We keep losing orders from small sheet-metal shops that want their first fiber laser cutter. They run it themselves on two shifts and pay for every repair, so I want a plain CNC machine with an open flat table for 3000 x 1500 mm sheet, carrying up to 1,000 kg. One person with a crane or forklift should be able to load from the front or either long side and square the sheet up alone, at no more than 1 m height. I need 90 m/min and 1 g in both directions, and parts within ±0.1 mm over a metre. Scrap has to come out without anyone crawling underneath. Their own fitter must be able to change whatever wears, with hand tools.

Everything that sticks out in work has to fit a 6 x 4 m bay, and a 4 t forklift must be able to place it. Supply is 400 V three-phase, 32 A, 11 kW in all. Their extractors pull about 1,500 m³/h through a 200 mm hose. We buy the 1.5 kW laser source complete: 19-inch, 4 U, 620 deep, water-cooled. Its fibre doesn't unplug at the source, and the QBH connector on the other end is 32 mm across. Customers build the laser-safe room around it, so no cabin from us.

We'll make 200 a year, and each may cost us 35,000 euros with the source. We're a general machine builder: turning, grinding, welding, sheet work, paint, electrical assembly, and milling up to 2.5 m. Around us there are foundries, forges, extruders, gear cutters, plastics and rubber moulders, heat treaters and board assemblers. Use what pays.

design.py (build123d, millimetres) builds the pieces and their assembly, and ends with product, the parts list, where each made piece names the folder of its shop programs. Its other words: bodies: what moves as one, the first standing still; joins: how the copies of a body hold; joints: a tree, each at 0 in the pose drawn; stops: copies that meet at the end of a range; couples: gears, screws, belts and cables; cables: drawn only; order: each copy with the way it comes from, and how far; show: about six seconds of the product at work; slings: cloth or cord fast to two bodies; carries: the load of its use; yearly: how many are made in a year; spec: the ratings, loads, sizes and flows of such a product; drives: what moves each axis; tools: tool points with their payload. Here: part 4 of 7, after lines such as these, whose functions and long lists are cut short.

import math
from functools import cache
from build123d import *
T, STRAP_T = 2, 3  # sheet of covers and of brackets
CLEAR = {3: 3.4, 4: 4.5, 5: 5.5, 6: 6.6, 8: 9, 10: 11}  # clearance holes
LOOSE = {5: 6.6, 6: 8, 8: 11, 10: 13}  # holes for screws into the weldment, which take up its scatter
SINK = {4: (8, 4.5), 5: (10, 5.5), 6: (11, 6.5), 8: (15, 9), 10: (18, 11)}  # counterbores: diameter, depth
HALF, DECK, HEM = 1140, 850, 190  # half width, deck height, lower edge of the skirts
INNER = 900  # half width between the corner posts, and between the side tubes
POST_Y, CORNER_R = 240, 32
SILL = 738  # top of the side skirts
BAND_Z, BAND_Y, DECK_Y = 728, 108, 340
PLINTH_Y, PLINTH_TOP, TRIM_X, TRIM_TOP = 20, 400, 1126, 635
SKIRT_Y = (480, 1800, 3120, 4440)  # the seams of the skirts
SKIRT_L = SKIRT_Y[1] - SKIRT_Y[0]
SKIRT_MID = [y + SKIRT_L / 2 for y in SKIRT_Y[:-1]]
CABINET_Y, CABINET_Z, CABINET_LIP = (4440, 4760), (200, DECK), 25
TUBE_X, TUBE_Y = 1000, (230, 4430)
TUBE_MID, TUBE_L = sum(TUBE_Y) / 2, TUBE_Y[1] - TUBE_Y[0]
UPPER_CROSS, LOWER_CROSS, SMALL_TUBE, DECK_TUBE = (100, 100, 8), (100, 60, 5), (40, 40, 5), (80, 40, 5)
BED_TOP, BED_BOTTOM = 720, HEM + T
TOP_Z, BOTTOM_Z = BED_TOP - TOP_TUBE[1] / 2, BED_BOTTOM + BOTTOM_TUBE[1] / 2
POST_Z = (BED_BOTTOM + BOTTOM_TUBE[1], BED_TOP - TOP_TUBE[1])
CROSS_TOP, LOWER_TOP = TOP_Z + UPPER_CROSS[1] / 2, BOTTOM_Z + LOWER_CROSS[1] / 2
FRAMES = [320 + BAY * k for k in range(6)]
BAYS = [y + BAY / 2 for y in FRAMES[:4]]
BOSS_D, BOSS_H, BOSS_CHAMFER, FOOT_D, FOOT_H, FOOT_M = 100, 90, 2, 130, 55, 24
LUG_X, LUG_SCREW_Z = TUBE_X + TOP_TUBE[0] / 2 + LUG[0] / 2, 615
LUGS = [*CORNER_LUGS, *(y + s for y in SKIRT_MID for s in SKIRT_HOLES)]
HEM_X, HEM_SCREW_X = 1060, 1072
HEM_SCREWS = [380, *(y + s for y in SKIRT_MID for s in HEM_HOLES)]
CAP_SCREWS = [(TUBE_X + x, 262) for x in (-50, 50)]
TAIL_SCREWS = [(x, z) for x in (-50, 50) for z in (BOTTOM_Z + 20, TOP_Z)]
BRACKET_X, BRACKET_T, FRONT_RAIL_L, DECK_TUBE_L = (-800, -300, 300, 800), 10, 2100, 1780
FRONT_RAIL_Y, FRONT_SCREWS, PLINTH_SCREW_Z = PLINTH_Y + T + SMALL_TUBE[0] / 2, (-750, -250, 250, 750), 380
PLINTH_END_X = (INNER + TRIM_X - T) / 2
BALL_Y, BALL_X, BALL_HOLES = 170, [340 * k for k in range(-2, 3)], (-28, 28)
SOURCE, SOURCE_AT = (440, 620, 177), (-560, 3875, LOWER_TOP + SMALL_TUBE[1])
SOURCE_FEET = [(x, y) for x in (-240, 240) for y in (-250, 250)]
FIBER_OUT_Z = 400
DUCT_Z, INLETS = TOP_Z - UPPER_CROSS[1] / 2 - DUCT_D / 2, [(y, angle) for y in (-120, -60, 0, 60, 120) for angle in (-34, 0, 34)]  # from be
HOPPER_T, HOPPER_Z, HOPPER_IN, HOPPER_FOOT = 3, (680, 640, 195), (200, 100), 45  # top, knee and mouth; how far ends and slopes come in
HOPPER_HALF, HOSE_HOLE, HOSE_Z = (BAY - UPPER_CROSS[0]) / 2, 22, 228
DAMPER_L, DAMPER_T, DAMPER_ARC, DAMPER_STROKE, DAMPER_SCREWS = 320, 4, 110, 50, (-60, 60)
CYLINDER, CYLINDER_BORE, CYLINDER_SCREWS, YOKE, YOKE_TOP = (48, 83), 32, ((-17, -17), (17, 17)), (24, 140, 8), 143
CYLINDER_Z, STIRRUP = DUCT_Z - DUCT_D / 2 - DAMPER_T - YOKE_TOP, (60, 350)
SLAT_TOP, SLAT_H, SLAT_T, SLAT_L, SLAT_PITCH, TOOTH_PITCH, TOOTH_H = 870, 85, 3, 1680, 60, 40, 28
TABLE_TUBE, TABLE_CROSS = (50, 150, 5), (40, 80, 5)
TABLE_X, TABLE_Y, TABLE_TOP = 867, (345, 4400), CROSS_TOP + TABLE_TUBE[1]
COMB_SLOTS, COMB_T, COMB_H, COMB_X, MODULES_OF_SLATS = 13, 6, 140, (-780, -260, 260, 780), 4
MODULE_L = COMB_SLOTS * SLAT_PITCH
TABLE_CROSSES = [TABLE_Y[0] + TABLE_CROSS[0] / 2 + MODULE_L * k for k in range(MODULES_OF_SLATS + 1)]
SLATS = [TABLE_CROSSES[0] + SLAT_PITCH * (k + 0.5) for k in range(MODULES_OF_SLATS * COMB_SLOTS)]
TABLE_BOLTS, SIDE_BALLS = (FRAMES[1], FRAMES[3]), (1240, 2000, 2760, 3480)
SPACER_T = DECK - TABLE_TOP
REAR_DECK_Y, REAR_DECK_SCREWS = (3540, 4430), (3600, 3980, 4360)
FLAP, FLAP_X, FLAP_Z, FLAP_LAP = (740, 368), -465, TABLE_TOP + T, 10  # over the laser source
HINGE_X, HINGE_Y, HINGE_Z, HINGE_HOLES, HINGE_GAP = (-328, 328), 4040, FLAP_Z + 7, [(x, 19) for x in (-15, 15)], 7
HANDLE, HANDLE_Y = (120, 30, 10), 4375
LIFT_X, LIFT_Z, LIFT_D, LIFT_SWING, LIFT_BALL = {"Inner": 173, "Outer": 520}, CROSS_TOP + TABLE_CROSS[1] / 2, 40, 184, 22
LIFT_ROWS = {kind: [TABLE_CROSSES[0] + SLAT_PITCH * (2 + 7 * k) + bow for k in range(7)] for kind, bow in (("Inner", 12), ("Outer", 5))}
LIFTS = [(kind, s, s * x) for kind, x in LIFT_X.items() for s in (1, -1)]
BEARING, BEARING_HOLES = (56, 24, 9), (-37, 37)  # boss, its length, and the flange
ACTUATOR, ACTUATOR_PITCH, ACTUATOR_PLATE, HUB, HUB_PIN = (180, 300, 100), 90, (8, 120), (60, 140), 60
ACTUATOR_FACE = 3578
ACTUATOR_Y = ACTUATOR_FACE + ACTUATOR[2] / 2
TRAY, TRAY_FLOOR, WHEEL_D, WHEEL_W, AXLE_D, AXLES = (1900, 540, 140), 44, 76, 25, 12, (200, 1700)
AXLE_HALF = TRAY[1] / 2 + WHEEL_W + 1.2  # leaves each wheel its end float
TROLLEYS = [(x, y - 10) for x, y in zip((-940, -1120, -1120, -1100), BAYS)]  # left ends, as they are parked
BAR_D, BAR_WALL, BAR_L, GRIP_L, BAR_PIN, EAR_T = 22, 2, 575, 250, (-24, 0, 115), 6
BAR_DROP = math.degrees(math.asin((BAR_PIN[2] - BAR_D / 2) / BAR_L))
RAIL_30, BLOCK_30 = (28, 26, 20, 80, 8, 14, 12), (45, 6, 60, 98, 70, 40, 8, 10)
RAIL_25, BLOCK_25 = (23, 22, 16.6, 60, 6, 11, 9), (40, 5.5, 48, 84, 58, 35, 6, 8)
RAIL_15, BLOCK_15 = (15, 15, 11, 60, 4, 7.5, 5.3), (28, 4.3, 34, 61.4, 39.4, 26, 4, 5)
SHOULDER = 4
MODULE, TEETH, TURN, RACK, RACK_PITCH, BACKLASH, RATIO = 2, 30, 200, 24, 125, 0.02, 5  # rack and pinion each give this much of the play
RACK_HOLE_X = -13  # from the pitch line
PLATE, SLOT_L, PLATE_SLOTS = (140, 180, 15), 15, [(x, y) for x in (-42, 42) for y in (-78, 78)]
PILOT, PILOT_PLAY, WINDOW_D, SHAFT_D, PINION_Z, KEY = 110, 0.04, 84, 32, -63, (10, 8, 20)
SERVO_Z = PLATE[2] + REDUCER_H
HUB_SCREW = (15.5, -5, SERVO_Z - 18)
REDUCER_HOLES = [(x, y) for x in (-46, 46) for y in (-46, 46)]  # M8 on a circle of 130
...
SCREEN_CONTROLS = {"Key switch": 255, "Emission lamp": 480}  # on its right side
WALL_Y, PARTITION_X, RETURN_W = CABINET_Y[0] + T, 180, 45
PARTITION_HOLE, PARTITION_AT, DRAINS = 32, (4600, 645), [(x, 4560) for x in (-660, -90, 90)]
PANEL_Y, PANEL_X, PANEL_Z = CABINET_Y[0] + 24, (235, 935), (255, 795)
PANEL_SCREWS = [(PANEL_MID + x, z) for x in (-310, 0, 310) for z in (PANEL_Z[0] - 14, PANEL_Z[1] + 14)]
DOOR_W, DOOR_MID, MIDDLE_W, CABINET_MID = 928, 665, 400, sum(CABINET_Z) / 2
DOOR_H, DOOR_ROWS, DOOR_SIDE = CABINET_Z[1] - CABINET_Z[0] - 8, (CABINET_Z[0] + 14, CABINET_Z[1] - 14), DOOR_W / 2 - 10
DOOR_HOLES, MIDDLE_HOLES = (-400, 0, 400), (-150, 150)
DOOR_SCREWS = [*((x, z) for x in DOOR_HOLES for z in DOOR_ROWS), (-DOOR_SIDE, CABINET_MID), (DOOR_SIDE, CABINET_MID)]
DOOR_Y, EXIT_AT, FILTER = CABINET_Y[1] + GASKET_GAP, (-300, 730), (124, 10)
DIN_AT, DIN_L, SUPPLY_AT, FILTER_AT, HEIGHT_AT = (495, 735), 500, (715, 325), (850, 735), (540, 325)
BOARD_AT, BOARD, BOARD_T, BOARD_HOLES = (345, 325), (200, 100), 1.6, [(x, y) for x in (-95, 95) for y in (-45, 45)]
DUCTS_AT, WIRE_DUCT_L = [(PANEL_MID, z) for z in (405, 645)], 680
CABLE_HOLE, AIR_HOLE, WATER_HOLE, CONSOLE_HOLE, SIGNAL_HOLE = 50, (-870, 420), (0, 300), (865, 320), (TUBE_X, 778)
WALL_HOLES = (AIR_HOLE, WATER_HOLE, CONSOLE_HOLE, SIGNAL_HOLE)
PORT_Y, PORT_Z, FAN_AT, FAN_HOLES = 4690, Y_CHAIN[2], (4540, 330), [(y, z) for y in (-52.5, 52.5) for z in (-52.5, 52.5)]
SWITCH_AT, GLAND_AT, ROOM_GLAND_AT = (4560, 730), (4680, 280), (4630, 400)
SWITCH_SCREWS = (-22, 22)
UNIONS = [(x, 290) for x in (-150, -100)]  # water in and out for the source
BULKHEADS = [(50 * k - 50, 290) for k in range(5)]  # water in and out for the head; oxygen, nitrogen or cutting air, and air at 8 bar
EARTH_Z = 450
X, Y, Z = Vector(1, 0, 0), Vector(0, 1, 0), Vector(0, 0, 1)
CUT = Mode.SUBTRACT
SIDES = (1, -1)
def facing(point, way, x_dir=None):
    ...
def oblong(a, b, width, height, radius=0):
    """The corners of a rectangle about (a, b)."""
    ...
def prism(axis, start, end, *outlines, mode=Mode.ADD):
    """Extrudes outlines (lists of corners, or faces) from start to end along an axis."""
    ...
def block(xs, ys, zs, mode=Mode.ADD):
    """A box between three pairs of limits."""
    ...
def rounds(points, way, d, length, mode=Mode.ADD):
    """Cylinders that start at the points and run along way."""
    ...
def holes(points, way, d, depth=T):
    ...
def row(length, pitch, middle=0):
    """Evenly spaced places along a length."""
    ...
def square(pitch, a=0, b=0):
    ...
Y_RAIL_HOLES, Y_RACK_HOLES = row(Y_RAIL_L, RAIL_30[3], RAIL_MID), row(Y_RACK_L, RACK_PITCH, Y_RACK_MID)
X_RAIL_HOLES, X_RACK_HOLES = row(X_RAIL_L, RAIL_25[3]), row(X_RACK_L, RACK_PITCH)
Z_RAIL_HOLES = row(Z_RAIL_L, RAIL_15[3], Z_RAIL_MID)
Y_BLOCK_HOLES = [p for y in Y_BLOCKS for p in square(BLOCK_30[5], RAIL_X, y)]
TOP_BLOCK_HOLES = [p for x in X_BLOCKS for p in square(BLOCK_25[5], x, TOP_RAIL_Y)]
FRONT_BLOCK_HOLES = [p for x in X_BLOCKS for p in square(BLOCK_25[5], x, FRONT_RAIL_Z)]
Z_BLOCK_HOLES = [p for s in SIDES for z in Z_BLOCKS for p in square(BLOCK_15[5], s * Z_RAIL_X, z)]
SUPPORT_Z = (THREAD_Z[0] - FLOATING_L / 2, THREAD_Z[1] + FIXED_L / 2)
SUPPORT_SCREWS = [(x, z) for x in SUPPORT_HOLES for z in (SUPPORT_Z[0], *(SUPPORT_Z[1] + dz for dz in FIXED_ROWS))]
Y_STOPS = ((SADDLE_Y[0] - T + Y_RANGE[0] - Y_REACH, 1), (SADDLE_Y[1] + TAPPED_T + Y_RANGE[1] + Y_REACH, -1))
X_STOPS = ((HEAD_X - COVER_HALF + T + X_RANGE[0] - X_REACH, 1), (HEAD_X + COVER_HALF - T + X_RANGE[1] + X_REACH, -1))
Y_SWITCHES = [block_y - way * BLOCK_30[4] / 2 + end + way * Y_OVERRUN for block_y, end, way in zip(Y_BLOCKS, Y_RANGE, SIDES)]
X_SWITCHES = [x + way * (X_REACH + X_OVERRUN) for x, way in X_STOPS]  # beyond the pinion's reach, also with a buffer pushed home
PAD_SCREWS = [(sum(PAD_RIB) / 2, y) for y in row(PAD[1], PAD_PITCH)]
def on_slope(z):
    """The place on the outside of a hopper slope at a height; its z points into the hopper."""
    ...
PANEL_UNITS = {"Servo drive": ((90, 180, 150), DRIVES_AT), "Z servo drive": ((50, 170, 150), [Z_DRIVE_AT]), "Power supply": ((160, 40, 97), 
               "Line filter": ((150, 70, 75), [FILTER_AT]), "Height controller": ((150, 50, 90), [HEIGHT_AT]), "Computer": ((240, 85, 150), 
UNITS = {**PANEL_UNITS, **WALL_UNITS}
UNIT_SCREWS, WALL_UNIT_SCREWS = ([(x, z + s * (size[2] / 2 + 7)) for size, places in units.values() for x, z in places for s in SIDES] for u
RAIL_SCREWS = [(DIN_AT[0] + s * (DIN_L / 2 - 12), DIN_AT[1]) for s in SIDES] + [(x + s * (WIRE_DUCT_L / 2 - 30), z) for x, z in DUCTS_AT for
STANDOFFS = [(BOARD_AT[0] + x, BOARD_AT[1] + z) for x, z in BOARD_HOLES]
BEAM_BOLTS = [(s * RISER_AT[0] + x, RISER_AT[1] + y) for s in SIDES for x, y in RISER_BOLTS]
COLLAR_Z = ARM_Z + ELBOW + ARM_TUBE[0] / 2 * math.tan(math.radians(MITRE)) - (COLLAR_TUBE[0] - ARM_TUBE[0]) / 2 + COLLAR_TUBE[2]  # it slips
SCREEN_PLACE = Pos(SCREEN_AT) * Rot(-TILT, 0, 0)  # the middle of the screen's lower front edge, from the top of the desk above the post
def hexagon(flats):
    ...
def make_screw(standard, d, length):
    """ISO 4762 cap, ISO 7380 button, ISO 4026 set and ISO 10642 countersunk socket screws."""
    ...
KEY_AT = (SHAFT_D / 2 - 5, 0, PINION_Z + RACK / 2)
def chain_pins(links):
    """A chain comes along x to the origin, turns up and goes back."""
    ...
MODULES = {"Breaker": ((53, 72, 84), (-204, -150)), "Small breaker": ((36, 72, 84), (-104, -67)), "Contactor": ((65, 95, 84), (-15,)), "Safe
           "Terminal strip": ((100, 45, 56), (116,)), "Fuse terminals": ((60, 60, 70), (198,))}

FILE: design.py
def make_wire_duct():
    with BuildPart() as part:
        block((-WIRE_DUCT_L / 2, WIRE_DUCT_L / 2), (0, 50), (-15, 15))
        block((-WIRE_DUCT_L / 2, WIRE_DUCT_L / 2), (T, 50), (T - 15, 15 - T), CUT)
        prism("Z", -15, 15, *[oblong(x, 30, 10, 40) for x in row(WIRE_DUCT_L, 35)], mode=CUT)
        holes([(s * (WIRE_DUCT_L / 2 - 30), 0, 0) for s in SIDES], Y, CLEAR[4])
    return part.part


def make_fan():
    with BuildPart() as part:
        prism("Z", 0, 25, oblong(0, 0, 120, 120, 6))
        holes([(0, 0, 0)], Z, 114, 25)
        rounds([(0, 0, 0)], Z, 42, 25)
        with PolarLocations(0, 7):
            with Locations(Location((38, 0, 12), (35, 0, 0))):
                Box(39, 24, 1.5)
        holes([(x, y, 0) for x, y in FAN_HOLES], Z, CLEAR[4], 25)
    return part.part


def make_air_filter():
    """A mat in a snap frame with bars in front."""
    width, height = FILTER
    with BuildPart() as part:
        prism("Z", 0, height, oblong(0, 0, width, width, 6))
        prism("Z", height - 2, height, *[oblong(0, 16 * k - 40, 92, 12, 2) for k in range(6)], mode=CUT)
        holes([(x, y, 0) for x, y in FAN_HOLES], Z, CLEAR[4], height)
    return part.part


def make_panel_fitting(hole, flange, outside, inside, bore=0):
    """A gland, bulkhead or switch with its hexagonal flange against a wall below z = 0."""
    with BuildPart() as part:
        prism("Z", 0, 6, hexagon(flange))
        rounds([(0, 0, outside)], -Z, hole, outside + inside)
        if bore:
            holes([(0, 0, outside)], -Z, bore, outside + inside)
    return part.part


def make_main_switch():
    with BuildPart() as part:
        prism("Z", 0, 10, oblong(0, 0, 64, 64, 4))
        prism("Z", 10, 32, oblong(0, 0, 14, 54, 5))
        rounds([(0, 0, 0)], -Z, 22, T)
        holes([(x, 0, 0) for x in SWITCH_SCREWS], Z, CLEAR[4], 10)
    return part.part


def make_switch_body():
    with BuildPart() as part:
        prism("Z", -62, -T, oblong(0, 0, 56, 56, 8))
        holes([(x, 0, -T) for x in SWITCH_SCREWS], -Z, 4, 12)
    return part.part


def make_laser_source():
    """A 19 inch, 4 U fiber laser on four feet"""
    width, depth, height = SOURCE
    with BuildPart() as part:
        block((-width / 2, width / 2), (-depth / 2, depth / 2), (0, height))
        block((-241, 241), (-depth / 2 - 3, -depth / 2), (0, height))
        prism("Z", 0, 3, *[oblong(0, y, width + 70, 40, 5) for _, y in SOURCE_FEET[:2]])
        rounds([(0, depth / 2, FIBER_OUT_Z - SOURCE_AT[2])], Y, 24, 30)
        holes([(x, y, 0) for x, y in SOURCE_FEET], Z, LOOSE[5], 3)
    return part.part


# ---------------------------------------------------------------- Where each copy stands, and the body that it moves with
AT, SCREWS, CLINCHED = {}, {}, {}
HERE, CARRIAGE, HAND = Location(), Pos(HEAD_X, 0, 0), {1: "Right", -1: "Left"}
HEAD, SCREW_AXIS = Pos(HEAD_X, HEAD_Y, 0), Pos(HEAD_X, SCREW_Y, 0)
CONSOLE = Pos(POST_X, ARM_Y, SHELF_TOP) * Rot(0, 0, YAW)


def place(name, body, *places):
    AT.setdefault(name, []).extend((body, p if isinstance(p, Location) else Pos(p)) for p in places or [HERE])


def screws(name, size, body, points, way, frame=HERE):
    """Screws of a size (standard, thread, length) whose heads bear at the points and whose shanks run along way."""
    SCREWS[name] = size
    place(name, body, *[frame * facing(p, -way) for p in points])


def clinched(name, body, host, spot):
    place(name, body, spot)
    CLINCHED.setdefault(host, {}).setdefault(name, []).append(len(AT[name]))


def nutted(name, size, body, points, way, grip, host, frame=HERE):
    """Screws through thin sheet, into nuts that are clinched into the back of the host."""
    screws(name, size, body, points, way, frame)
    for p in points:
        clinched(f"Clinch nut M{size[1]}", body, host, frame * facing(Vector(p) + way * grip, way))


def earth(body, spot):
    """A stud of its own, on a washer that bites through the coat. Gives the end of the lug."""
    place("Earth lock washer", body, spot)
    place("Earth lug", body, spot * Pos(0, 0, 0.7))
    screws("Earth stud", cap(6, 16), body, [(0, 0, 1.7)], -Z, spot)
    return (spot * Pos(24, 0, 3.7)).position


def dowelled(name, body, points, way, spot=HERE):
    """A round dowel at the first point and a diamond pin at the second, which lies along x from it."""
    for pin, point in zip((name, "Diamond pin"), points):
        place(pin, body, spot * facing(point, way, X))


def oiler(body, spot):
    place("Oil distributor", body, spot)
    screws("Distributor screw", cap(4, 25), body, [(x, 0, DISTRIBUTOR[2]) for x in DISTRIBUTOR_HOLES], -Z, spot)


def flip(side):
    """Turns a piece that is drawn for the right side round to the left."""
    return Rot(0, 0, 90 - 90 * side)


def cap(d, length):
    return "ISO4762", d, length


def button(d, length):
    return "ISO7380", d, length


# Bed and table
for s in SIDES:
    place("Top tube", "bed", Pos(s * TUBE_X, TUBE_MID, TOP_Z) * flip(s))
    place("Bottom tube", "bed", Pos(s * TUBE_X, TUBE_MID, BOTTOM_Z) * flip(s))
    place("Post", "bed", *[(s * TUBE_X, y, POST_Z[0]) for y in FRAMES])
    place("Foot boss", "bed", *[(s * TUBE_X, y, BED_BOTTOM - BOSS_H) for y in FRAMES])
    place("Foot", "bed", *[(s * TUBE_X, y, 0) for y in FRAMES])
    place("Foot nut", "bed", *[(s * TUBE_X, y, BED_BOTTOM - BOSS_H - 21.5) for y in FRAMES])
    for y in PAD_Y:
        pad = Pos(s * PAD_X, y, BED_TOP + GROUT_T) * flip(s)
        place("Rail pad", "bed", pad)
        place("Pad grout", "bed", pad * Pos(0, 0, -GROUT_T))
        screws("Pad jack screw", ("ISO4026", 8, 16), "bed", [(a, b, 16 - GROUT_T) for a, b in PAD_JACKS], -Z, pad)
        screws("Pad screw", cap(10, 25), "bed", [(a, b, PAD[2] + SHOULDER - PAD_SINK[1]) for a, b in PAD_SCREWS], -Z, pad)
    place("Skirt lug", "bed", *[Pos(s * LUG_X, y, SILL - T) * flip(s) for y in LUGS])
    place("Tail plate", "bed", (s * TUBE_X, TUBE_Y[1], 0))
    place("Source bearer", "bed", (SOURCE_AT[0] + s * SOURCE_FEET[-1][0], SOURCE_AT[1], LOWER_TOP + SMALL_TUBE[1] / 2))
    place("Hopper slope", "bed", *[Pos(0, y - s * HOPPER_HALF, 0) * flip(s) for y in BAYS])
    place("Hopper end", "bed", *[Pos(s * INNER, y, 0) * Rot(0, 0, 90 * s) for y in BAYS])
    place("Table tube", "bed", (s * TABLE_X, 0, CROSS_TOP + TABLE_TUBE[1] / 2))
    place("Y rail", "bed", Pos(s * RAIL_X, RAIL_MID, PAD_TOP) * Rot(0, 0, 90))
    place("Y block", "gantry", *[Pos(s * RAIL_X, y, PAD_TOP) * Rot(0, 0, 90) for y in Y_BLOCKS])
    place("Y rack", "bed", Pos(s * RACK_X, Y_RACK_MID, PAD_TOP) * flip(s))
    screws("Y rail screw", cap(8, 30), "bed", [(s * RAIL_X, y, PAD_TOP + RAIL_30[1] - RAIL_30[6]) for y in Y_RAIL_HOLES], -Z)
    screws("Y rack screw", cap(6, 30), "bed", [(s * (RACK_X + RACK_HOLE_X), y, PAD_TOP + RACK - 7) for y in Y_RACK_HOLES], -Z)
    place("Table washer", "bed", *[(s * TABLE_X, y, CROSS_TOP + TABLE_TUBE[2]) for y in TABLE_BOLTS])
    screws("Table bolt", cap(8, 16), "bed", [(s * TABLE_X, y, CROSS_TOP + TABLE_TUBE[2] + 1.6) for y in TABLE_BOLTS], -Z)
    screws("Rear deck screw", button(5, 10), "bed", [(s * TABLE_X, y, TABLE_TOP + T) for y in REAR_DECK_SCREWS], -Z)
place("Upper cross tube", "bed", *[(0, y, TOP_Z) for y in FRAMES])
place("Lower cross tube", "bed", *[(0, y, BOTTOM_Z) for y in FRAMES])
place("Front bracket", "bed", *[(x, 0, 0) for x in BRACKET_X])
place("Front rail", "bed", (0, FRONT_RAIL_Y, BAND_Z - T - SMALL_TUBE[1] / 2), Pos(0, FRONT_RAIL_Y, PLINTH_SCREW_Z) * Rot(90, 0, 0))
place("Deck tube", "bed", (0, BALL_Y, DECK - 2 * T - DECK_TUBE[1] / 2))
place("Fume duct", "bed", (0, FRAMES[0], DUCT_Z))
place("Duct cap", "bed", (0, FRAMES[0], DUCT_Z))
place("Table cross tube", "bed", *[(0, y, CROSS_TOP + TABLE_CROSS[1] / 2) for y in TABLE_CROSSES])
place("Comb", "bed", *[Pos(x, y + MODULE_L / 2, CROSS_TOP) * flip(1 if x in COMB_X[1:3] else -1) for y in TABLE_CROSSES[:-1] for x in COMB_X])
place("Slat", "bed", *[(0, y, SLAT_TOP - SLAT_H) for y in SLATS])
place("Ball spacer", "bed", *[Pos(s * TABLE_X, y, TABLE_TOP) * Rot(0, 0, 90) for s in SIDES for y in SIDE_BALLS])
for name, length, spots in (("Deck ball", 12, [Pos(x, BALL_Y, DECK) for x in BALL_X]), ("Side ball", 16, [spot * Pos(0, 0, SPACER_T) for _, spot in AT["Ball spacer"]])):
    place(name, "bed", *spots)
    for spot in spots:
        screws(name + " screw", button(5, length), "bed", [(x, 0, T) for x in BALL_HOLES], -Z, spot)

# Flap in the rear deck
flap = Pos(FLAP_X, HINGE_Y, FLAP_Z)
place("Deck flap", "flap", flap)
for x in HINGE_X:
    place("Hinge leaf", "bed", (FLAP_X + x, HINGE_Y, HINGE_Z))
    place("Hinge knuckle", "flap", (FLAP_X + x, HINGE_Y, HINGE_Z))

for body, s, host, grip in (("bed", -1, "Rear deck-1", 3 * T), ("flap", 1, "Deck flap-1", 2 * T)):
    nutted("Hinge screw", button(4, 10), body, [(x + dx, s * dy, 2 * T) for x in HINGE_X for dx, dy in HINGE_HOLES], -Z, grip, host, flap)
place("Flap handle", "flap", (FLAP_X, HANDLE_Y, FLAP_Z + T))
screws("Handle screw", button(5, 10), "flap", [(FLAP_X + s * HANDLE[0] / 2, HANDLE_Y, FLAP_Z) for s in SIDES], Z)

# Loading aid, with its balls down
place("Actuator plate", "bed", (0, ACTUATOR_FACE, LIFT_Z))
for k, (kind, s, x) in enumerate(LIFTS, 1):
    body, unit = f"lift {k}", facing((x, ACTUATOR_Y, LIFT_Z), Y * s, -Z)
    place(f"{kind} lift shaft", body, (x, 0, LIFT_Z))
    place("Lift ball", body, *[facing((x, y, LIFT_Z), -Z, Y) for y in LIFT_ROWS[kind]])
    place("Lift ball nut", body, *[facing((x, y, LIFT_Z - LIFT_D / 2), -Z, Y) for y in LIFT_ROWS[kind]])
    place("Lift actuator", "bed", unit)
    place("Lift hub", body, unit)
    place("Lift pin", body, (x, ACTUATOR_Y + HUB_PIN, LIFT_Z - HUB[0] / 2))
    screws("Actuator screw", cap(8, 110), "bed", [(a, ACTUATOR_FACE + ACTUATOR[2], z) for a, z in square(ACTUATOR_PITCH, x, LIFT_Z)], -Y)
    for y in TABLE_CROSSES:
        bearing = facing((x, y + TABLE_CROSS[0] / 2, LIFT_Z), Y, X)
        place("Flange bearing", "bed", bearing)
        screws("Flange bearing screw", cap(8, 16), "bed", [(dx, 0, BEARING[2]) for dx in BEARING_HOLES], -Z, bearing)

# Dampers, shut
for k, y in enumerate(BAYS, 1):
    body, foot = f"damper {k}", Pos(0, y, CYLINDER_Z)
    place("Duct roof", "bed", (0, y, DUCT_Z))
    place("Damper bracket", "bed", (0, y, 0))
    place("Hose grommet", "bed", Pos(0, y - HOPPER_HALF, 0) * on_slope(HOSE_Z) * Pos(0, 0, HOPPER_T))
    place("Damper cylinder", "bed", foot)
    screws("Cylinder screw", cap(6, 12), "bed", [(a, b, -STRAP_T) for a, b in CYLINDER_SCREWS], Z, foot)
    place("Damper piston", body, foot)
    place("Damper", body, (0, y, DUCT_Z))
    screws("Damper screw", cap(5, 12), body, [(0, b, YOKE_TOP - YOKE[2]) for b in DAMPER_SCREWS], Z, foot)

# End stops: both ends of both Y rails, then both ends of the beam
STOPS = [("bed", "Buffer", Pos(s * Y_STOP_X, y, PAD_TOP) * Rot(0, 0, 90 * way)) for s in SIDES for y, way in Y_STOPS]
STOPS += [("gantry", "X buffer", Pos(x, X_STOP_Y, BEAM_STEP[1]) * flip(way)) for x, way in X_STOPS]
for body, buffer, spot in STOPS:
    place("End stop", body, spot * flip(-1))
    screws("Stop screw", cap(10, 30), body, [(-x, 0, STOP_ANGLE[2]) for x in STOP_HOLES], -Z, spot)
    place(buffer, body, spot * facing((0, 0, BUFFER_H), X))
    place("Buffer nut", body, spot * facing((-STOP_ANGLE[2], 0, BUFFER_H), -X, Y))

# Limit switches of Y and of X, then the left Y drive's home switch, each with the distance from its bracket to what it sees
SWITCHES = [("bed", Pos(Y_SWITCH_X, y, BED_TOP), Y_SWITCH_X - RAIL_X - BLOCK_30[2] / 2) for y in Y_SWITCHES]
SWITCHES += [("gantry", Pos(x, X_SWITCH_Y, BEAM_STEP[1]) * Rot(0, 0, -90), STRIKER_AT[1] - STRIKER[1] / 2 - X_SWITCH_Y) for x in X_SWITCHES]
SWITCHES += [("bed", flip(-1) * Pos(Y_SWITCH_X, -Y_SWITCHES[0], BED_TOP), SWITCHES[0][2])]
for body, spot, reach in SWITCHES:
    place("Switch bracket", body, spot)
    screws("Bracket screw", button(5, 12), body, [(x, y, STRAP_T) for x, y in BRACKET_HOLES], -Z, spot)
    place("Limit switch", body, spot * facing((SWITCH_GAP - reach, 0, SWITCH_H), -X, Y))
    place("Switch nut", body, spot * facing((0, 0, SWITCH_H), -X, Y), spot * facing((STRAP_T, 0, SWITCH_H), X, Y))

# Skirts, front and cabinet
for name in ("Rear deck", "Right front skirt", "Left front skirt", "Right rear skirt", "Left rear skirt", "Plinth", "Right trim wing", "Left trim wing", "Front panel", "Front band", "Front deck",
             "Right corner", "Left corner", "Right corner cap", "Left corner cap", "Cabinet shell", "Right cabinet end", "Left cabinet end", "Mounting plate", "Y chain tray", "Cable duct", "Duct lid"):
    place(name, "bed")
for s in SIDES:
    place("Upper skirt", "bed", *[Pos(0, y, 0) * flip(s) for y in SKIRT_MID])
    place("Trim strip", "bed", *[Pos(0, y, 0) * flip(s) for y in SKIRT_MID])
    place(f"{HAND[s]} middle skirt", "bed", *[(0, k * SKIRT_L, 0) for k in (0, 1)])
    place("Plinth end", "bed", (s * PLINTH_END_X, 0, 0))
    partition = Pos(0, 0, CABINET_MID) * Rot(0, 90 - 90 * s, 0) * Pos(0, 0, -CABINET_MID)
    place("Partition", "bed", partition)
    place("Partition grommet", "bed", partition * facing((PARTITION_X + T, *PARTITION_AT), X))
    for name in ("Cabinet door", "Door gasket"):
        place(name, "bed", (s * DOOR_MID, DOOR_Y, 0))
    screws("Trim screw", button(5, 12), "bed", [(s * TRIM_X, y, LUG_SCREW_Z) for y in LUGS], -X * s)
    screws("Hem screw", button(5, 10), "bed", [(s * HEM_SCREW_X, y, HEM) for y in HEM_SCREWS], Z)
    screws("Sill screw", button(5, 10), "bed", [(s * LUG_X, y, SILL) for y in LUGS], -Z)
    screws("Corner screw", button(5, 10), "bed", [(s * x, y, BED_TOP + T) for x, y in CAP_SCREWS], -Z)
    screws("Cabinet bolt", cap(10, 12), "bed", [(s * TUBE_X + x, CABINET_Y[0] + T, z) for x, z in TAIL_SCREWS], -Y)
    for host, face, spots in (("Cabinet shell-1", CABINET_Y[1], [(MIDDLE_HOLES[1], z) for z in DOOR_ROWS]), ("Cabinet shell-1", DOOR_Y, [(DOOR_MID + x, z) for x, z in DOOR_SCREWS[:-2]]),
                              (f"Partition-{SIDES.index(s) + 1}", DOOR_Y, [(DOOR_MID - DOOR_SIDE, CABINET_MID)]), (f"{HAND[s]} cabinet end-1", DOOR_Y, [(DOOR_MID + DOOR_SIDE, CABINET_MID)])):
        seats = [Vector(s * x, face, z) for x, z in spots]
        place("Door lock washer", "bed", *[facing(p, Y) for p in seats])
        nutted("Door screw", button(5, 12), "bed", [p + Y * 0.6 for p in seats], -Y, face - CABINET_Y[1] + 2 * T + 0.6, host)
screws("Plinth screw", button(5, 10), "bed", [(x, PLINTH_Y, PLINTH_SCREW_Z) for x in (*FRONT_SCREWS, -PLINTH_END_X, PLINTH_END_X)], Y)
screws("Front screw", button(5, 10), "bed", [(x, FRONT_RAIL_Y, BAND_Z) for x in FRONT_SCREWS], -Z)
place("Service panel", "bed", (0, CABINET_Y[1], 0))
for start, skirt in zip(SKIRT_Y, ("Right middle skirt-1", "Right middle skirt-2", "Right rear skirt-1")):
    nutted("Y tray screw", button(5, 10), "bed", [(HALF + T, y, Y_TRAY_SCREW_Z) for y in Y_TRAY_SCREWS if start < y < start + SKIRT_L], -X, 2 * T, skirt)
nutted("Duct lid screw", button(5, 10), "bed", [(HALF + Y_TRAY_W + 2 * T, y, DUCT_LID_Z) for y in DUCT_LID_SCREWS], -X, 2 * T, "Cable duct-1")
place("Hose port grommet", "bed", facing((HALF, *HOSE_PORT_AT), X, Y))

# Electrics
place("Laser source", "bed", SOURCE_AT)
screws("Source screw", button(5, 10), "bed", [(x, y, 3) for x, y in SOURCE_FEET], -Z, Pos(SOURCE_AT))
nutted("Panel screw", button(5, 10), "bed", [(x, CABINET_Y[0] + 2 * T, z) for x, z in PANEL_SCREWS], -Y, 2 * T, "Cabinet shell-1")
BED_LUG = earth("bed", facing((TUBE_X, CABINET_Y[0] + T, EARTH_Z), Y, -Z))
GANTRY_LUG, CARRIAGE_LUG = earth("gantry", facing((*SADDLE_EARTH, SADDLE_Z[1]), Z, Y)), earth("carriage", CARRIAGE * facing((*SHELF_EARTH, SHELF_Z[1]), Z, Y))
place("Round grommet", "bed", *[facing((x, y, z), Y) for y, spots in ((WALL_Y, WALL_HOLES), (PANEL_Y, [CONSOLE_HOLE])) for x, z in spots])
place("Port grommet", "bed", facing((HALF, PORT_Y, PORT_Z), X, Y))
for name, (_, spots) in UNITS.items():
    place(name, "bed", *[(x, PANEL_Y if name in PANEL_UNITS else WALL_Y, z) for x, z in spots])
for name, (_, spots) in MODULES.items():
    place(name, "bed", *[(DIN_AT[0] + x, PANEL_Y, DIN_AT[1]) for x in spots])
place("DIN rail", "bed", (DIN_AT[0], PANEL_Y, DIN_AT[1]))
place("Wire duct", "bed", *[(x, PANEL_Y, z) for x, z in DUCTS_AT])
for ear, spots in ((T, UNIT_SCREWS + RAIL_SCREWS[2:]), (1, RAIL_SCREWS[:2])):
    nutted("Unit screw", button(4, 8), "bed", [(x, PANEL_Y + ear, z) for x, z in spots], -Y, ear + T, "Mounting plate-1")
nutted("Wall unit screw", button(4, 8), "bed", [(x, WALL_Y + T, z) for x, z in WALL_UNIT_SCREWS], -Y, 2 * T, "Cabinet shell-1")
for x, z in STANDOFFS:
    clinched("Standoff", "bed", "Mounting plate-1", facing((x, PANEL_Y - T, z), -Y))
place("Terminal board", "bed", facing((BOARD_AT[0], PANEL_Y + 10, BOARD_AT[1]), Y, -X))
screws("Board screw", button(3, 6), "bed", [(x, PANEL_Y + 10 + BOARD_T, z) for x, z in STANDOFFS], -Y)
place("Fan", "bed", facing((HALF - T, *FAN_AT), -X, Y))
# The fan draws through one filter and keeps the electrics' bay under pressure; the air leaves by the other
for name, length, depth, spot in (("Fan screw", 45, 25, facing((HALF, *FAN_AT), X, Y)), ("Filter screw", 20, 0, facing((DOOR_MID + EXIT_AT[0], DOOR_Y, EXIT_AT[1]), Y, -X))):
    place("Air filter", "bed", spot)
    screws(name, button(4, length), "bed", [(x, y, FILTER[1]) for x, y in FAN_HOLES], -Z, spot)
    place("Fan nut", "bed", *[spot * facing((x, y, -T - depth), -Z) for x, y in FAN_HOLES])
place("Main switch", "bed", facing((HALF, *SWITCH_AT), X, Y))
place("Main switch body", "bed", facing((HALF, *SWITCH_AT), X, Y))
screws("Switch screw", button(4, 20), "bed", [(HALF + 10, SWITCH_AT[0] + y, SWITCH_AT[1]) for y in SWITCH_SCREWS], -X)
place("Mains gland", "bed", facing((HALF, *GLAND_AT), X))
place("Gland nut", "bed", facing((HALF - T, *GLAND_AT), -X))
place("Room gland", "bed", facing((HALF, *ROOM_GLAND_AT), X))
place("Room gland nut", "bed", facing((HALF - T, *ROOM_GLAND_AT), -X))
for fitting, nut, spots in (("Water union", "Union nut", UNIONS), ("Bulkhead", "Bulkhead nut", BULKHEADS)):
    place(fitting, "bed", *[facing((x, CABINET_Y[1], z), Y) for x, z in spots])
    place(nut, "bed", *[facing((x, CABINET_Y[1] - T, z), -Y) for x, z in spots])

# Console
place("Console arm", "bed", (ARM_X + FLANGE_T, ARM_Y, ARM_Z))
place("Console elbow", "bed", Pos(POST_X - ELBOW, ARM_Y, ARM_Z) * Rot(0, -2 * MITRE, 0))
place("Console post", "bed", (POST_X, ARM_Y, ARM_Z + ELBOW))
place("Console collar", "bed", (POST_X, ARM_Y, COLLAR_Z))
place("Console stub", "bed", (0, ARM_Y, ARM_Z))
for seat, joint in (("Stub flange", facing((ARM_X, ARM_Y, ARM_Z), X, Y)), ("Desk plate", CONSOLE * facing((0, 0, -STRAP_T - SEAT_T), -Z, X))):
    place(seat, "bed", joint * Rot(180, 0, 0))
    place("Arm flange", "bed", joint)
    place("Cable bush", "bed", joint * Pos(0, 0, -SEAT_T))
    screws("Arm bolt", cap(10, 20), "bed", [(x, y, FLANGE_T) for x, y in ARM_BOLTS], -Z, joint)
for name in ("Console desk", "Console neck"):
    place(name, "bed", CONSOLE)
place("Keyboard", "bed", CONSOLE * Pos(DESK_AT[0] - 50, DESK_AT[1] - 45, 0))
place("Mouse", "bed", CONSOLE * Pos(DESK_AT[0] + 150, DESK_AT[1] - 45, 0))
for name in ("Screen housing", "Screen bezel", "Display"):
    place(name, "bed", CONSOLE * SCREEN_PLACE)
for name, z in {"Stop button": 150, **SCREEN_CONTROLS}.items():
    place(name, "bed", CONSOLE * SCREEN_PLACE * facing((SCREEN[0] / 2, SCREEN[2] / 2, z), X))
screws("Screen screw", button(4, 16), "bed", [(x, SCREEN[2] + NECK_T, z) for x, z in VESA], -Y, CONSOLE * SCREEN_PLACE)

# Scrap trolleys
for k, (x, y) in enumerate(TROLLEYS, 1):
    spot, body = Pos(x, y, 0), f"trolley {k}"
    place("Scrap tray", body, spot * Pos(0, 0, TRAY_FLOOR))
    place("Axle", body, *[spot * Pos(a, 0, WHEEL_D / 2) for a in AXLES])
    place("Wheel", body, *[spot * facing((a, s * (TRAY[1] / 2 + 0.6), WHEEL_D / 2), Y * s) for a in AXLES for s in SIDES])
    for s in SIDES:
        place("Axle washer", body, *[spot * facing((a, s * AXLE_HALF, WHEEL_D / 2), Y * s) for a in AXLES])
        screws("Axle screw", cap(6, 10), body, [(a, s * (AXLE_HALF + 1.6), WHEEL_D / 2) for a in AXLES], -Y * s, spot)
    pin, fork = spot * Pos(BAR_PIN), BAR_D / 2 + 0.5
    place("Drawbar ear", body, *[pin * Pos(0, s * (fork + EAR_T / 2), 0) for s in SIDES])
    screws("Drawbar bolt", cap(8, 50), body, [(0, -fork - EAR_T, 0)], Y, pin)
    place("Drawbar nut", body, pin * facing((0, fork + EAR_T, 0), Y))
    place("Drawbar", f"drawbar {k}", pin * Rot(0, -BAR_DROP, 0))
    place("Drawbar grip", f"drawbar {k}", pin * Rot(0, -BAR_DROP, 0) * Pos(-BAR_L, 0, 0))

# Gantry
for name in ("Right saddle", "Left saddle", "Beam", "Right end plate", "Left end plate", "Right support cover", "Left support cover", "Right drive box wall", "Left drive box wall",
             "Right drive cover", "Left drive cover", "X chain tray", "Y chain arm"):
    place(name, "gantry")
for s in SIDES:
    riser, face = Pos(s * RISER_AT[0], RISER_AT[1], 0), -RISER[1] / 2 - T
    place("Riser", "gantry", riser)
    place("Spark plate", "gantry", riser * Pos(0, face, 0))
    place("Bellows plate", "gantry", Pos(s * RISER_AT[0], SADDLE_Y[1] + TAPPED_T / 2, 0) * flip(s))
    guard = Pos(s * SIDE_GUARD_AT[0], SIDE_GUARD_AT[1], SADDLE_Z[0]) * flip(s)
    place("Side guard", "gantry", guard)
    screws("Side guard screw", button(5, 10), "gantry", [(x, y, -T) for x, y in SIDE_GUARD_HOLES], Z, guard)
    strip = Pos(s * HALF, STRIP_Y, SADDLE_Z[0]) * flip(s)
    place("Cover strip", "gantry", strip)
    screws("Strip screw", button(5, 10), "gantry", [(x, y, -T) for x, y in STRIP_HOLES], Z, strip)
    oiler("gantry", facing((s * SADDLE_DISTRIBUTOR[0], SADDLE_DISTRIBUTOR[1], SADDLE_Z[1]), Z, Y))
    place("Vent plate", "gantry", facing((s * HALF, *VENT_AT), X * s, Y * s))
    screws("Saddle screw", cap(8, 20), "gantry", [(s * x, y, SADDLE_Z[1] - SINK[8][1]) for x, y in Y_BLOCK_HOLES], -Z)
    screws("Riser screw", cap(10, 35), "gantry", [(x, y, SADDLE_Z[0] + SINK[10][1]) for x, y in RISER_BOLTS], Z, riser)
    screws("Spark plate screw", button(5, 12), "gantry", [(x, face - T, z) for x, z in FACE_SCREWS], Y, riser)
    screws("Support screw", button(5, 10), "gantry", [(FACE_TOP[0], face, FACE_TOP[1])], Y, riser)
    screws("Support screw", button(5, 10), "gantry", [(s * (SADDLE_X[0] - T), y, z) for y, z in (*((RISER_AT[1] + y, z) for y, z in WALL_SCREWS), *((y, EDGE_Z) for y in BOX_WALL_SCREWS))], X * s)
    screws("End plate screw", button(5, 10), "gantry", [(s * x, -face, z) for x, z in BACK_SCREWS[2:]], -Y, riser)
    screws("Bellows plate screw", button(5, 12), "gantry", [(s * x, SADDLE_Y[1] + TAPPED_T, EDGE_Z) for x in TAIL_PLATE_SCREWS], -Y)
    nutted("Cover top screw", button(5, 10), "gantry", [(s * x, y, BOX_TOP) for x, y in LEDGE_SCREWS], -Z, 2 * T, f"{HAND[s]} drive box wall-1")
    nutted("X tray screw", button(5, 10), "gantry", [(s * x, y, BOX_TOP) for x, y in X_TRAY_SCREWS[2:]], -Z, 2 * T, f"{HAND[s]} drive box wall-1")
    nutted("Vent screw", button(4, 8), "gantry", [(s * (HALF + T), VENT_AT[0] + y, VENT_AT[1] + z) for y, z in VENT_HOLES], -X * s, 2 * T, f"{HAND[s]} drive cover-1")
screws("Drive cover screw", button(5, 12), "gantry", [(-HALF, y, EDGE_Z) for y in BOX_SCREWS], X)
screws("Chain arm screw", button(5, 16), "gantry", [(HALF + STRAP_T, y, EDGE_Z) for y in ARM_SCREWS], -X)
for name, z, way in (("Saddle dowel", SADDLE_Z[1] + 10, -Z), ("Beam dowel", BEAM_Z[0] - 12, Z)):
    for s in SIDES:
        dowelled(name, "gantry", [(s * (RISER_AT[0] + x), RISER_AT[1] + y, z) for x, y in RISER_DOWELS], way)
screws("Beam bolt", cap(10, 40), "gantry", [(x, y, BEAM_Z[0] + BEAM_LAND) for x, y in BEAM_BOLTS], -Z)
place("Side grommet", "gantry", facing((HALF, *SIDE_NOTCH[0]), X, Y))
place("Rise grommet", "gantry", Pos(*RISE_NOTCH[0], BOX_TOP) * Rot(0, 0, -90))
place("Drop grommet", "gantry", Pos(-DROP_NOTCH[0][0], DROP_Y, BOX_TOP) * Rot(0, 0, 90))
X_RAILS = (Pos(0, TOP_RAIL_Y, BEAM_Z[1]), Pos(0, BEAM_Y[0], FRONT_RAIL_Z) * Rot(90, 0, 0))
for rail in X_RAILS:
    place("X rail", "gantry", rail)
    place("X block", "carriage", *[CARRIAGE * rail * Pos(x, 0, 0) for x in X_BLOCKS])
    screws("X rail screw", cap(6, 25), "gantry", [(x, 0, RAIL_25[1] - RAIL_25[6]) for x in X_RAIL_HOLES], -Z, rail)
place("X rack", "gantry", Pos(0, X_RACK_Y, BEAM_Z[1]) * Rot(0, 0, 90))
screws("X rack screw", cap(6, 30), "gantry", [(x, X_RACK_Y + RACK_HOLE_X, BEAM_Z[1] + RACK - 7) for x in X_RACK_HOLES], -Z)

# The three rack drives: name, joint, body, axis, turn about z, and the pinion's distance from the rack's middle
DRIVES = (("right", "y", "gantry", (*Y_DRIVE, SADDLE_Z[1]), 0, Y_DRIVE[1] - Y_RACK_MID), ("left", "y", "gantry", (-Y_DRIVE[0], Y_DRIVE[1], SADDLE_Z[1]), 180, Y_RACK_MID - Y_DRIVE[1]),
          ("cross", "x", "carriage", (HEAD_X, X_DRIVE_Y, SHELF_Z[1]), 90, -HEAD_X))
for name, _, body, axis, turn, along in DRIVES:
    plate, motor = Pos(axis) * Rot(0, 0, turn), Pos(axis) * Pos(0, 0, SERVO_Z)
    shaft, reducer = plate * Rot(0, 0, 360 * along / TURN), Pos(axis) * Rot(0, 0, -90 if name == "left" else 90)  # the hub screw's hole faces a vent or hatch
    place("Drive plate", body, plate)
    place("Reducer housing", body, reducer)
    place("Servo case", body, motor)
    place("Servo stator", body, motor * Pos(0, 0, 20))
    place("Servo rotor", name + " rotor", motor)
    place("Reducer input", name + " rotor", reducer)
    place("Reducer output", name + " pinion", shaft)
    place("Y pinion" if body == "gantry" else "X pinion", name + " pinion", shaft)
    place("Pinion key", name + " pinion", shaft * Pos(KEY_AT))
    place("Pinion washer", name + " pinion", shaft * Pos(0, 0, PINION_Z - 3))
    screws("Pinion screw", cap(10, 25), name + " pinion", [(0, 0, PINION_Z - 3)], Z, shaft)
    screws("Hub screw", cap(5, 16), name + " rotor", [HUB_SCREW], Y, reducer)
    screws("Reducer screw", cap(8, 16), body, [(x, y, SINK[8][1]) for x, y in REDUCER_HOLES], Z, plate)
    screws("Servo screw", cap(8, 25), body, [(x, y, 12) for x, y in SERVO_HOLES], -Z, motor)
    place("Mesh washer", body, *[plate * Pos(x, y, PLATE[2]) for x, y in PLATE_SLOTS])
    screws("Mesh screw", cap(8, 35), body, [(x, y, PLATE[2] + 1.6) for x, y in PLATE_SLOTS], -Z, plate)

# Carriage, Z slide and head
for name in ("Carriage base", "Carriage shelf", "Rear guard", "Right cheek", "Left cheek", "Motor plate", "Right cover side", "Left cover side", "Cover roof", "Roof lid", "Hood", "Hood top"):
    place(name, "carriage", CARRIAGE)
for name in ("Head slide", "Nut block", "Chain mast"):
    place(name, "slide", CARRIAGE)
for s in SIDES:
    rail = CARRIAGE * facing((s * Z_RAIL_X, BASE_LAND, 0), -Y, Z)
    place("Z rail", "carriage", rail * Pos(Z_RAIL_MID, 0, 0))
    place("Z block", "slide", *[rail * Pos(z, 0, 0) for z in Z_BLOCKS])
    place("Hood strip", "carriage", CARRIAGE * Pos(s * (COVER_HALF - T - TAPPED_T / 2), 0, 0))
    place("Hood rim", "carriage", CARRIAGE * Pos(s * (COVER_HALF - T - HOOD_RIM / 2), 0, 0))
    for y, z in COVER_STUDS:
        clinched("Cover stud", "carriage", f"{HAND[s]} cover side-1", CARRIAGE * facing((s * COVER_HALF, y, z), X * s))
        place("Cover nut", "carriage", CARRIAGE * facing((s * BASE_HALF, y, z), -X * s))
    for spot in (*(Pos(s * ROOF_SCREW_X, y, COVER_Z[1] - T) for y in (*LID_SCREWS, *ROOF_SCREWS)), facing((s * ROOF_SCREW_X, COVER_Y[1] - T, BACK_SCREW_Z), Y, X)):
        place("Roof lug", "carriage", CARRIAGE * spot)
        screws("Roof screw", button(4, 8), "carriage", [(0, 0, T)], -Z, CARRIAGE * spot)
    striker = CARRIAGE * Pos(s * STRIKER_AT[0], STRIKER_AT[1], SHELF_Z[0])
    place("Striker", "carriage", striker)
    screws("Striker screw", cap(8, 30), "carriage", [(x, y, SHELF_Z[1] - SHELF_Z[0] - SINK[8][1]) for x, y in STRIKER_SCREWS], -Z, striker)
    place("Hatch", "carriage", CARRIAGE * facing((s * COVER_HALF, *HATCH_AT), X * s, Y * s))
    screws("Z rail screw", cap(4, 20), "carriage", [(z, 0, RAIL_15[1] - RAIL_15[6]) for z in Z_RAIL_HOLES], -Z, rail)
    screws("Cheek screw", ("ISO10642", 5, 16), "carriage", [(s * (BASE_HALF + CHEEK_T - 0.1), y, z) for y, z in CHEEK_SCREWS], -X * s, CARRIAGE)
    screws("Hatch screw", button(4, 10), "carriage", [(s * (COVER_HALF + T), HATCH_AT[0] + y, HATCH_AT[1] + z) for y, z in HATCH_HOLES], -X * s, CARRIAGE)
    screws("Hood screw", button(4, 6), "carriage", [(s * COVER_HALF, y, z) for y, z in HOOD_SCREWS], -X * s, CARRIAGE)
oiler("carriage", CARRIAGE * Pos(*SHELF_DISTRIBUTOR, SHELF_Z[1]))
oiler("slide", CARRIAGE * facing((SLIDE_DISTRIBUTOR[0], SLIDE_FRONT, SLIDE_DISTRIBUTOR[1]), -Y, X))
dowelled("Shelf dowel", "carriage", [(x, BASE_BACK + 12, SHELF_MID) for x in SHELF_DOWELS], -Y, CARRIAGE)
dowelled("Motor dowel", "carriage", [(x, y, BASE_Z[1] - 10) for x, y in MOTOR_DOWELS], Z, CARRIAGE)
dowelled("Head dowel", "slide", [(x, SLIDE_BACK, z) for x, z in HEAD_DOWELS], -Y, CARRIAGE)
screws("Top block screw", cap(6, 25), "carriage", [(x, y, SHELF_Z[1] - SINK[6][1]) for x, y in TOP_BLOCK_HOLES], -Z, CARRIAGE)
screws("Front block screw", cap(6, 20), "carriage", [(x, BASE_FLOOR + SINK[6][1], z) for x, z in FRONT_BLOCK_HOLES], Y, CARRIAGE)
screws("Rear guard screw", button(5, 10), "carriage", [(x, SHELF_Y + T, SHELF_MID) for x in REAR_GUARD_SCREWS], -Y, CARRIAGE)
screws("Shelf screw", cap(8, 25), "carriage", [(x, BASE_FLOOR + SINK[8][1], SHELF_MID) for x in SHELF_SCREWS], Y, CARRIAGE)
screws("Bearing block screw", cap(6, 50), "carriage", [(x, SCREW_Y - 18 + SINK[6][1], z) for x, z in SUPPORT_SCREWS], Y, CARRIAGE)
screws("Motor plate screw", cap(6, 25), "carriage", [(x, y, MOTOR_Z) for x, y in MOTOR_PLATE_SCREWS], -Z, CARRIAGE)
screws("Z servo screw", cap(5, 16), "carriage", [(x, y, MOTOR_Z + 7) for x, y in Z_MOTOR_HOLES], -Z, SCREW_AXIS)
screws("Z block screw", cap(4, 12), "slide", [(x, SLIDE_FRONT + SINK[4][1], z) for x, z in Z_BLOCK_HOLES], Y, CARRIAGE)
screws("Nut block screw", cap(5, 16), "slide", [(x, SLIDE_FRONT + SINK[5][1], z) for x, z in NUT_BLOCK_SCREWS], Y, CARRIAGE)
screws("Ball nut screw", cap(5, 20), "slide", [(x, y, NUT_Z + 10) for x, y in NUT_HOLES], -Z, SCREW_AXIS)
screws("Head screw", cap(6, 20), "slide", [(x, SLIDE_FRONT - 10, z) for x, z in HEAD_SCREWS], Y, CARRIAGE)
screws("Mast screw", button(5, 12), "slide", [(x, SLIDE_FRONT - STRAP_T, z) for x, z in MAST_SCREWS], Y, CARRIAGE)
screws("Coupling screw", cap(3, 10), "ball screw", COUPLING_SCREWS, Y, SCREW_AXIS * Pos(0, 0, COUPLING_Z))

for name, y in (("Limit switch", SLIDE_BACK + SWITCH_GAP), ("Switch nut", BASE_FLOOR)):
    place(name, "carriage", *[CARRIAGE * facing((Z_SWITCH_X, y, z), -Y, Z) for z in Z_SWITCHES])
for name, body, z in (("Z servo case", "carriage", MOTOR_Z), ("Z servo stator", "carriage", MOTOR_Z + 15), ("Z brake", "carriage", MOTOR_Z + 97), ("Z servo rotor", "ball screw", MOTOR_Z),
                      ("Coupling", "ball screw", COUPLING_Z), ("Ball screw", "ball screw", 0), ("Ball nut", "slide", 0), ("Lock nut", "ball screw", THREAD_Z[1] + FIXED_L + 1),
                      ("Fixed support", "carriage", SUPPORT_Z[1]), ("Fixed outer ring", "carriage", SUPPORT_Z[1] - 8), ("Fixed inner ring", "ball screw", THREAD_Z[1]),
                      ("Floating support", "carriage", SUPPORT_Z[0]), ("Floating outer ring", "carriage", SUPPORT_Z[0] - 4), ("Floating inner ring", "ball screw", SUPPORT_Z[0] - 4)):
    place(name, body, SCREW_AXIS * Pos(0, 0, z))
for name, body, z in (("Head body", "slide", 0), ("Lens cell", "lens", 0), *((name, "slide", z) for name, (*_, z) in OPTICS.items()), *((name, "slide", NOZZLE_Z) for name in ("Nozzle", "Ceramic ring", "Nozzle nut")), ("Fiber connector", "slide", 0)):
    place(name, body, HEAD * Pos(0, 0, z))

# Chains and bellows, each with the two bodies that it is fast to
CHAINS = {"Y": (facing(Y_CHAIN, Z, -Y), Y_LINKS, WIDE_CHAIN, "bed", "gantry"), "X": (facing(X_CHAIN, Z, -X), X_LINKS, WIDE_CHAIN, "gantry", "carriage"),
          "Z": (facing(Z_CHAIN, -Y, Z), Z_LINKS, NARROW_CHAIN, "carriage", "slide")}
CHAIN_SEATS = {"Y": (("Y chain tray-1", T), ("Y chain arm-1", STRAP_T)), "X": (("X chain tray-1", T), ("Chain lug-1", STRAP_T)), "Z": (("Chain lug-2", STRAP_T), ("Chain mast-1", STRAP_T))}
for axis, (spot, links, _, *ends) in CHAINS.items():
    place(f"Energy chain for axis {axis}", ends[0], spot)
    place(f"Energy chain for axis {axis} pins", ends[0], spot)
    for body, (x, z), (host, thick) in zip(ends, (chain_pins(links)[0], chain_pins(links)[-1]), CHAIN_SEATS[axis]):
        nutted("Chain screw", button(5, 12), body, [(x - END_HOLE, y, z - LINK_H / 2 + 4) for y in END_HOLES], -Z, 4 + thick, host, spot)
place("Chain lug", "carriage", Pos(X_MOVING, X_CHAIN[1], X_UPPER - LINK_H / 2 - STRAP_T), facing((HEAD_X, Z_CHAIN[1] + LINK_H / 2, Z_FIXED), Y, -Z))
FRONT_BELLOWS, REAR_BELLOWS = (POST_Y, SADDLE_Y[0] - T), (SADDLE_Y[1] + TAPPED_T, CABINET_Y[0])
LEFT_BELLOWS, RIGHT_BELLOWS = (T - HALF, HEAD_X - COVER_HALF + T), (HEAD_X + COVER_HALF - T, HALF - T)
# Each bellows with the pieces that its two frames are fixed to
BELLOWS = [(f"Bellows on bed {end}", facing((s * RISER_AT[0], span[0], 0), Y, -X), span, Y_BELLOWS_HOLES, hosts, ends) for s in SIDES for end, span, hosts, ends in (
    ("front", FRONT_BELLOWS, (f"{HAND[s]} corner cap", "Riser"), ("bed", "gantry")), ("rear", REAR_BELLOWS, ("Bellows plate", "Cabinet shell"), ("gantry", "bed")))]
BELLOWS += [(f"Bellows on beam {end}", facing((span[0], X_BELLOWS_Y, 0), X, Y), span, X_BELLOWS_HOLES, hosts, ends) for end, span, hosts, ends in (
    ("left", LEFT_BELLOWS, ("Left end plate", "Left cheek"), ("gantry", "carriage")), ("right", RIGHT_BELLOWS, ("Right cheek", "Right end plate"), ("carriage", "gantry")))]
for name, spot, (start, end), frame_holes, hosts, ends in BELLOWS:
    place(name, "bed" if "bed" in ends else "gantry", spot)
    for host, body, z, way in zip(hosts, ends, (T, end - start - T), (-Z, Z)):
        points = [Vector(x, y, z) for x, y in frame_holes]
        if host.endswith("end plate"):
            for p in points:
                clinched("Clinch stud", body, host + "-1", spot * facing(p + way * 2 * T, way))
                place("Bellows nut", body, spot * facing(p, -way))
        elif host.endswith(("cap", "shell")):
            nutted("Bellows screw", button(4, 8), body, points, way, 2 * T, host + "-1", spot)
        else:
            screws(*(("Long bellows screw", button(4, 10)) if host == "Riser" else ("Bellows screw", button(4, 8))), body, points, way, spot)


def copies(name, piece=None):
    piece = piece or make_screw(*SCREWS[name])
    return [spot * piece for _, spot in AT[name]]


def corner(body, point, radius=0):
    return body, Vector(point), radius


def on(body, *points):
    return [corner(body, p) for p in points]


def cable(d, colour, *corners):
    """A cable along corners; each is rounded by its own radius or by three diameters."""
    spots = [p for _, p, _ in corners]
    ways = [(b - a).normalized() for a, b in zip(spots, spots[1:])]
    through = [(corners[0][0], spots[0], ways[0])]
    for k, (body, p, radius) in enumerate(corners[1:-1]):
        before, after, radius = ways[k], ways[k + 1], radius or 3 * d
        half = math.radians(before.get_angle(after)) / 2
        reach = min(radius * math.tan(half), (p - through[-1][1]).length, (spots[k + 2] - p).length)
        middle = [(body, p + (after - before).normalized() * (reach * math.tan(half / 2)), (before + after).normalized())] if reach > 60 else []
        for point in ((body, p - before * reach, before), *middle, (body, p + after * reach, after)):
            through += [point] if (point[1] - through[-1][1]).length > 2 else []
    through = [point for point in through if (point[1] - spots[-1]).length > 2] + [(corners[-1][0], spots[-1], ways[-1])]
    return {"d": d, "finish": f"{colour} rubber", "through": [[body, [round(c, 1) for c in p], [round(c, 3) for c in way]] for body, p, way in through]}


LOOP, BOW = CHAIN_SPAN / 2, CHAIN_SPAN / 2 - LINK / 2 + 2  # a chain's radius, and how far its bow stands out
TRUNK = [corner("bed", (HALF - 100, PORT_Y, PORT_Z)), corner("bed", (Y_CHAIN[0], PORT_Y, PORT_Z), 68), corner("bed", (Y_CHAIN[0], Y_CHAIN[1] - BOW, PORT_Z), LOOP),
         corner("gantry", (Y_CHAIN[0], Y_CHAIN[1] - BOW, Y_UPPER), LOOP), corner("gantry", (Y_CHAIN[0], RISE_Y, Y_UPPER), 68), corner("gantry", (RISE_X, RISE_Y, Y_UPPER), 50),
         corner("gantry", (RISE_X, RISE_Y, X_CHAIN[2]), 50), corner("gantry", (X_TRAY_HALF, RISE_Y, X_CHAIN[2]), 200), corner("gantry", (X_TRAY_HALF - 200, *X_CHAIN[1:]), 200),
         corner("gantry", (X_CHAIN[0] - BOW, *X_CHAIN[1:]), LOOP), corner("carriage", (X_CHAIN[0] - BOW, X_CHAIN[1], X_UPPER), LOOP), corner("carriage", (HEAD_X, X_CHAIN[1], X_UPPER), 80),
         corner("carriage", (HEAD_X, Z_CHAIN[1], X_UPPER), 70), corner("carriage", (HEAD_X, Z_CHAIN[1], Z_CHAIN[2] + BOW), LOOP), corner("slide", (HEAD_X, HEAD_Y, Z_CHAIN[2] + BOW), LOOP),
         corner("slide", (HEAD_X, HEAD_Y, FIBER_Z))]
DRIVE_BOX, X_TRAY, HEAD_COVER = 5, 7, 12  # how many corners of the trunk lie before these
LANE, LAYER = 12.5, 14


def strand(lane, layer, count=None):
    """The trunk's corners for one cable of the bundle; it keeps its lane and layer round every bend, and takes the middle layer in the Z chain."""
    shift, corners = Vector(0, lane * LANE, layer * LAYER), []
    ways = [X, *((b[1] - a[1]).normalized() for a, b in zip(TRUNK, TRUNK[1:])), -Z]
    for k, ((body, p, radius), before, after) in enumerate(zip(TRUNK[:count], ways, ways[1:])):
        mitre = shift - before * (shift.dot(after) / (1 + before.dot(after)))
        inward = after - before * after.dot(before)
        if k == HEAD_COVER:
            mitre = Vector(mitre.X, 0, mitre.Z)
        corners.append((body, p + mitre, radius and radius - shift.dot(inward.normalized())))
        shift = mitre - after * mitre.dot(after)
    return corners


def terminal(name, dx=0, dz=0, k=0):
    """A point on the front of a unit or a DIN module."""
    return AT[name][k][1].position + Vector(dx, {**UNITS, **MODULES}[name][0][1], dz)


def board(spot):
    return (AT["Terminal board"][0][1] * Pos(*spot, 10)).position


def to_port(start, lane, layer, rise=None):
    """From a terminal to the cabinet's port: straight across, or along at its own height and up at x = rise."""
    _, y, z = strand(lane, layer, 1)[0][1]
    out = max(y, start.Y + 40) if start.Y < PORT_Y else y
    return on("bed", start, (start.X, out, start.Z), *([(rise, out, start.Z), (rise, y, z)] if rise else [(940, out, start.Z), (1010, y, z)]))
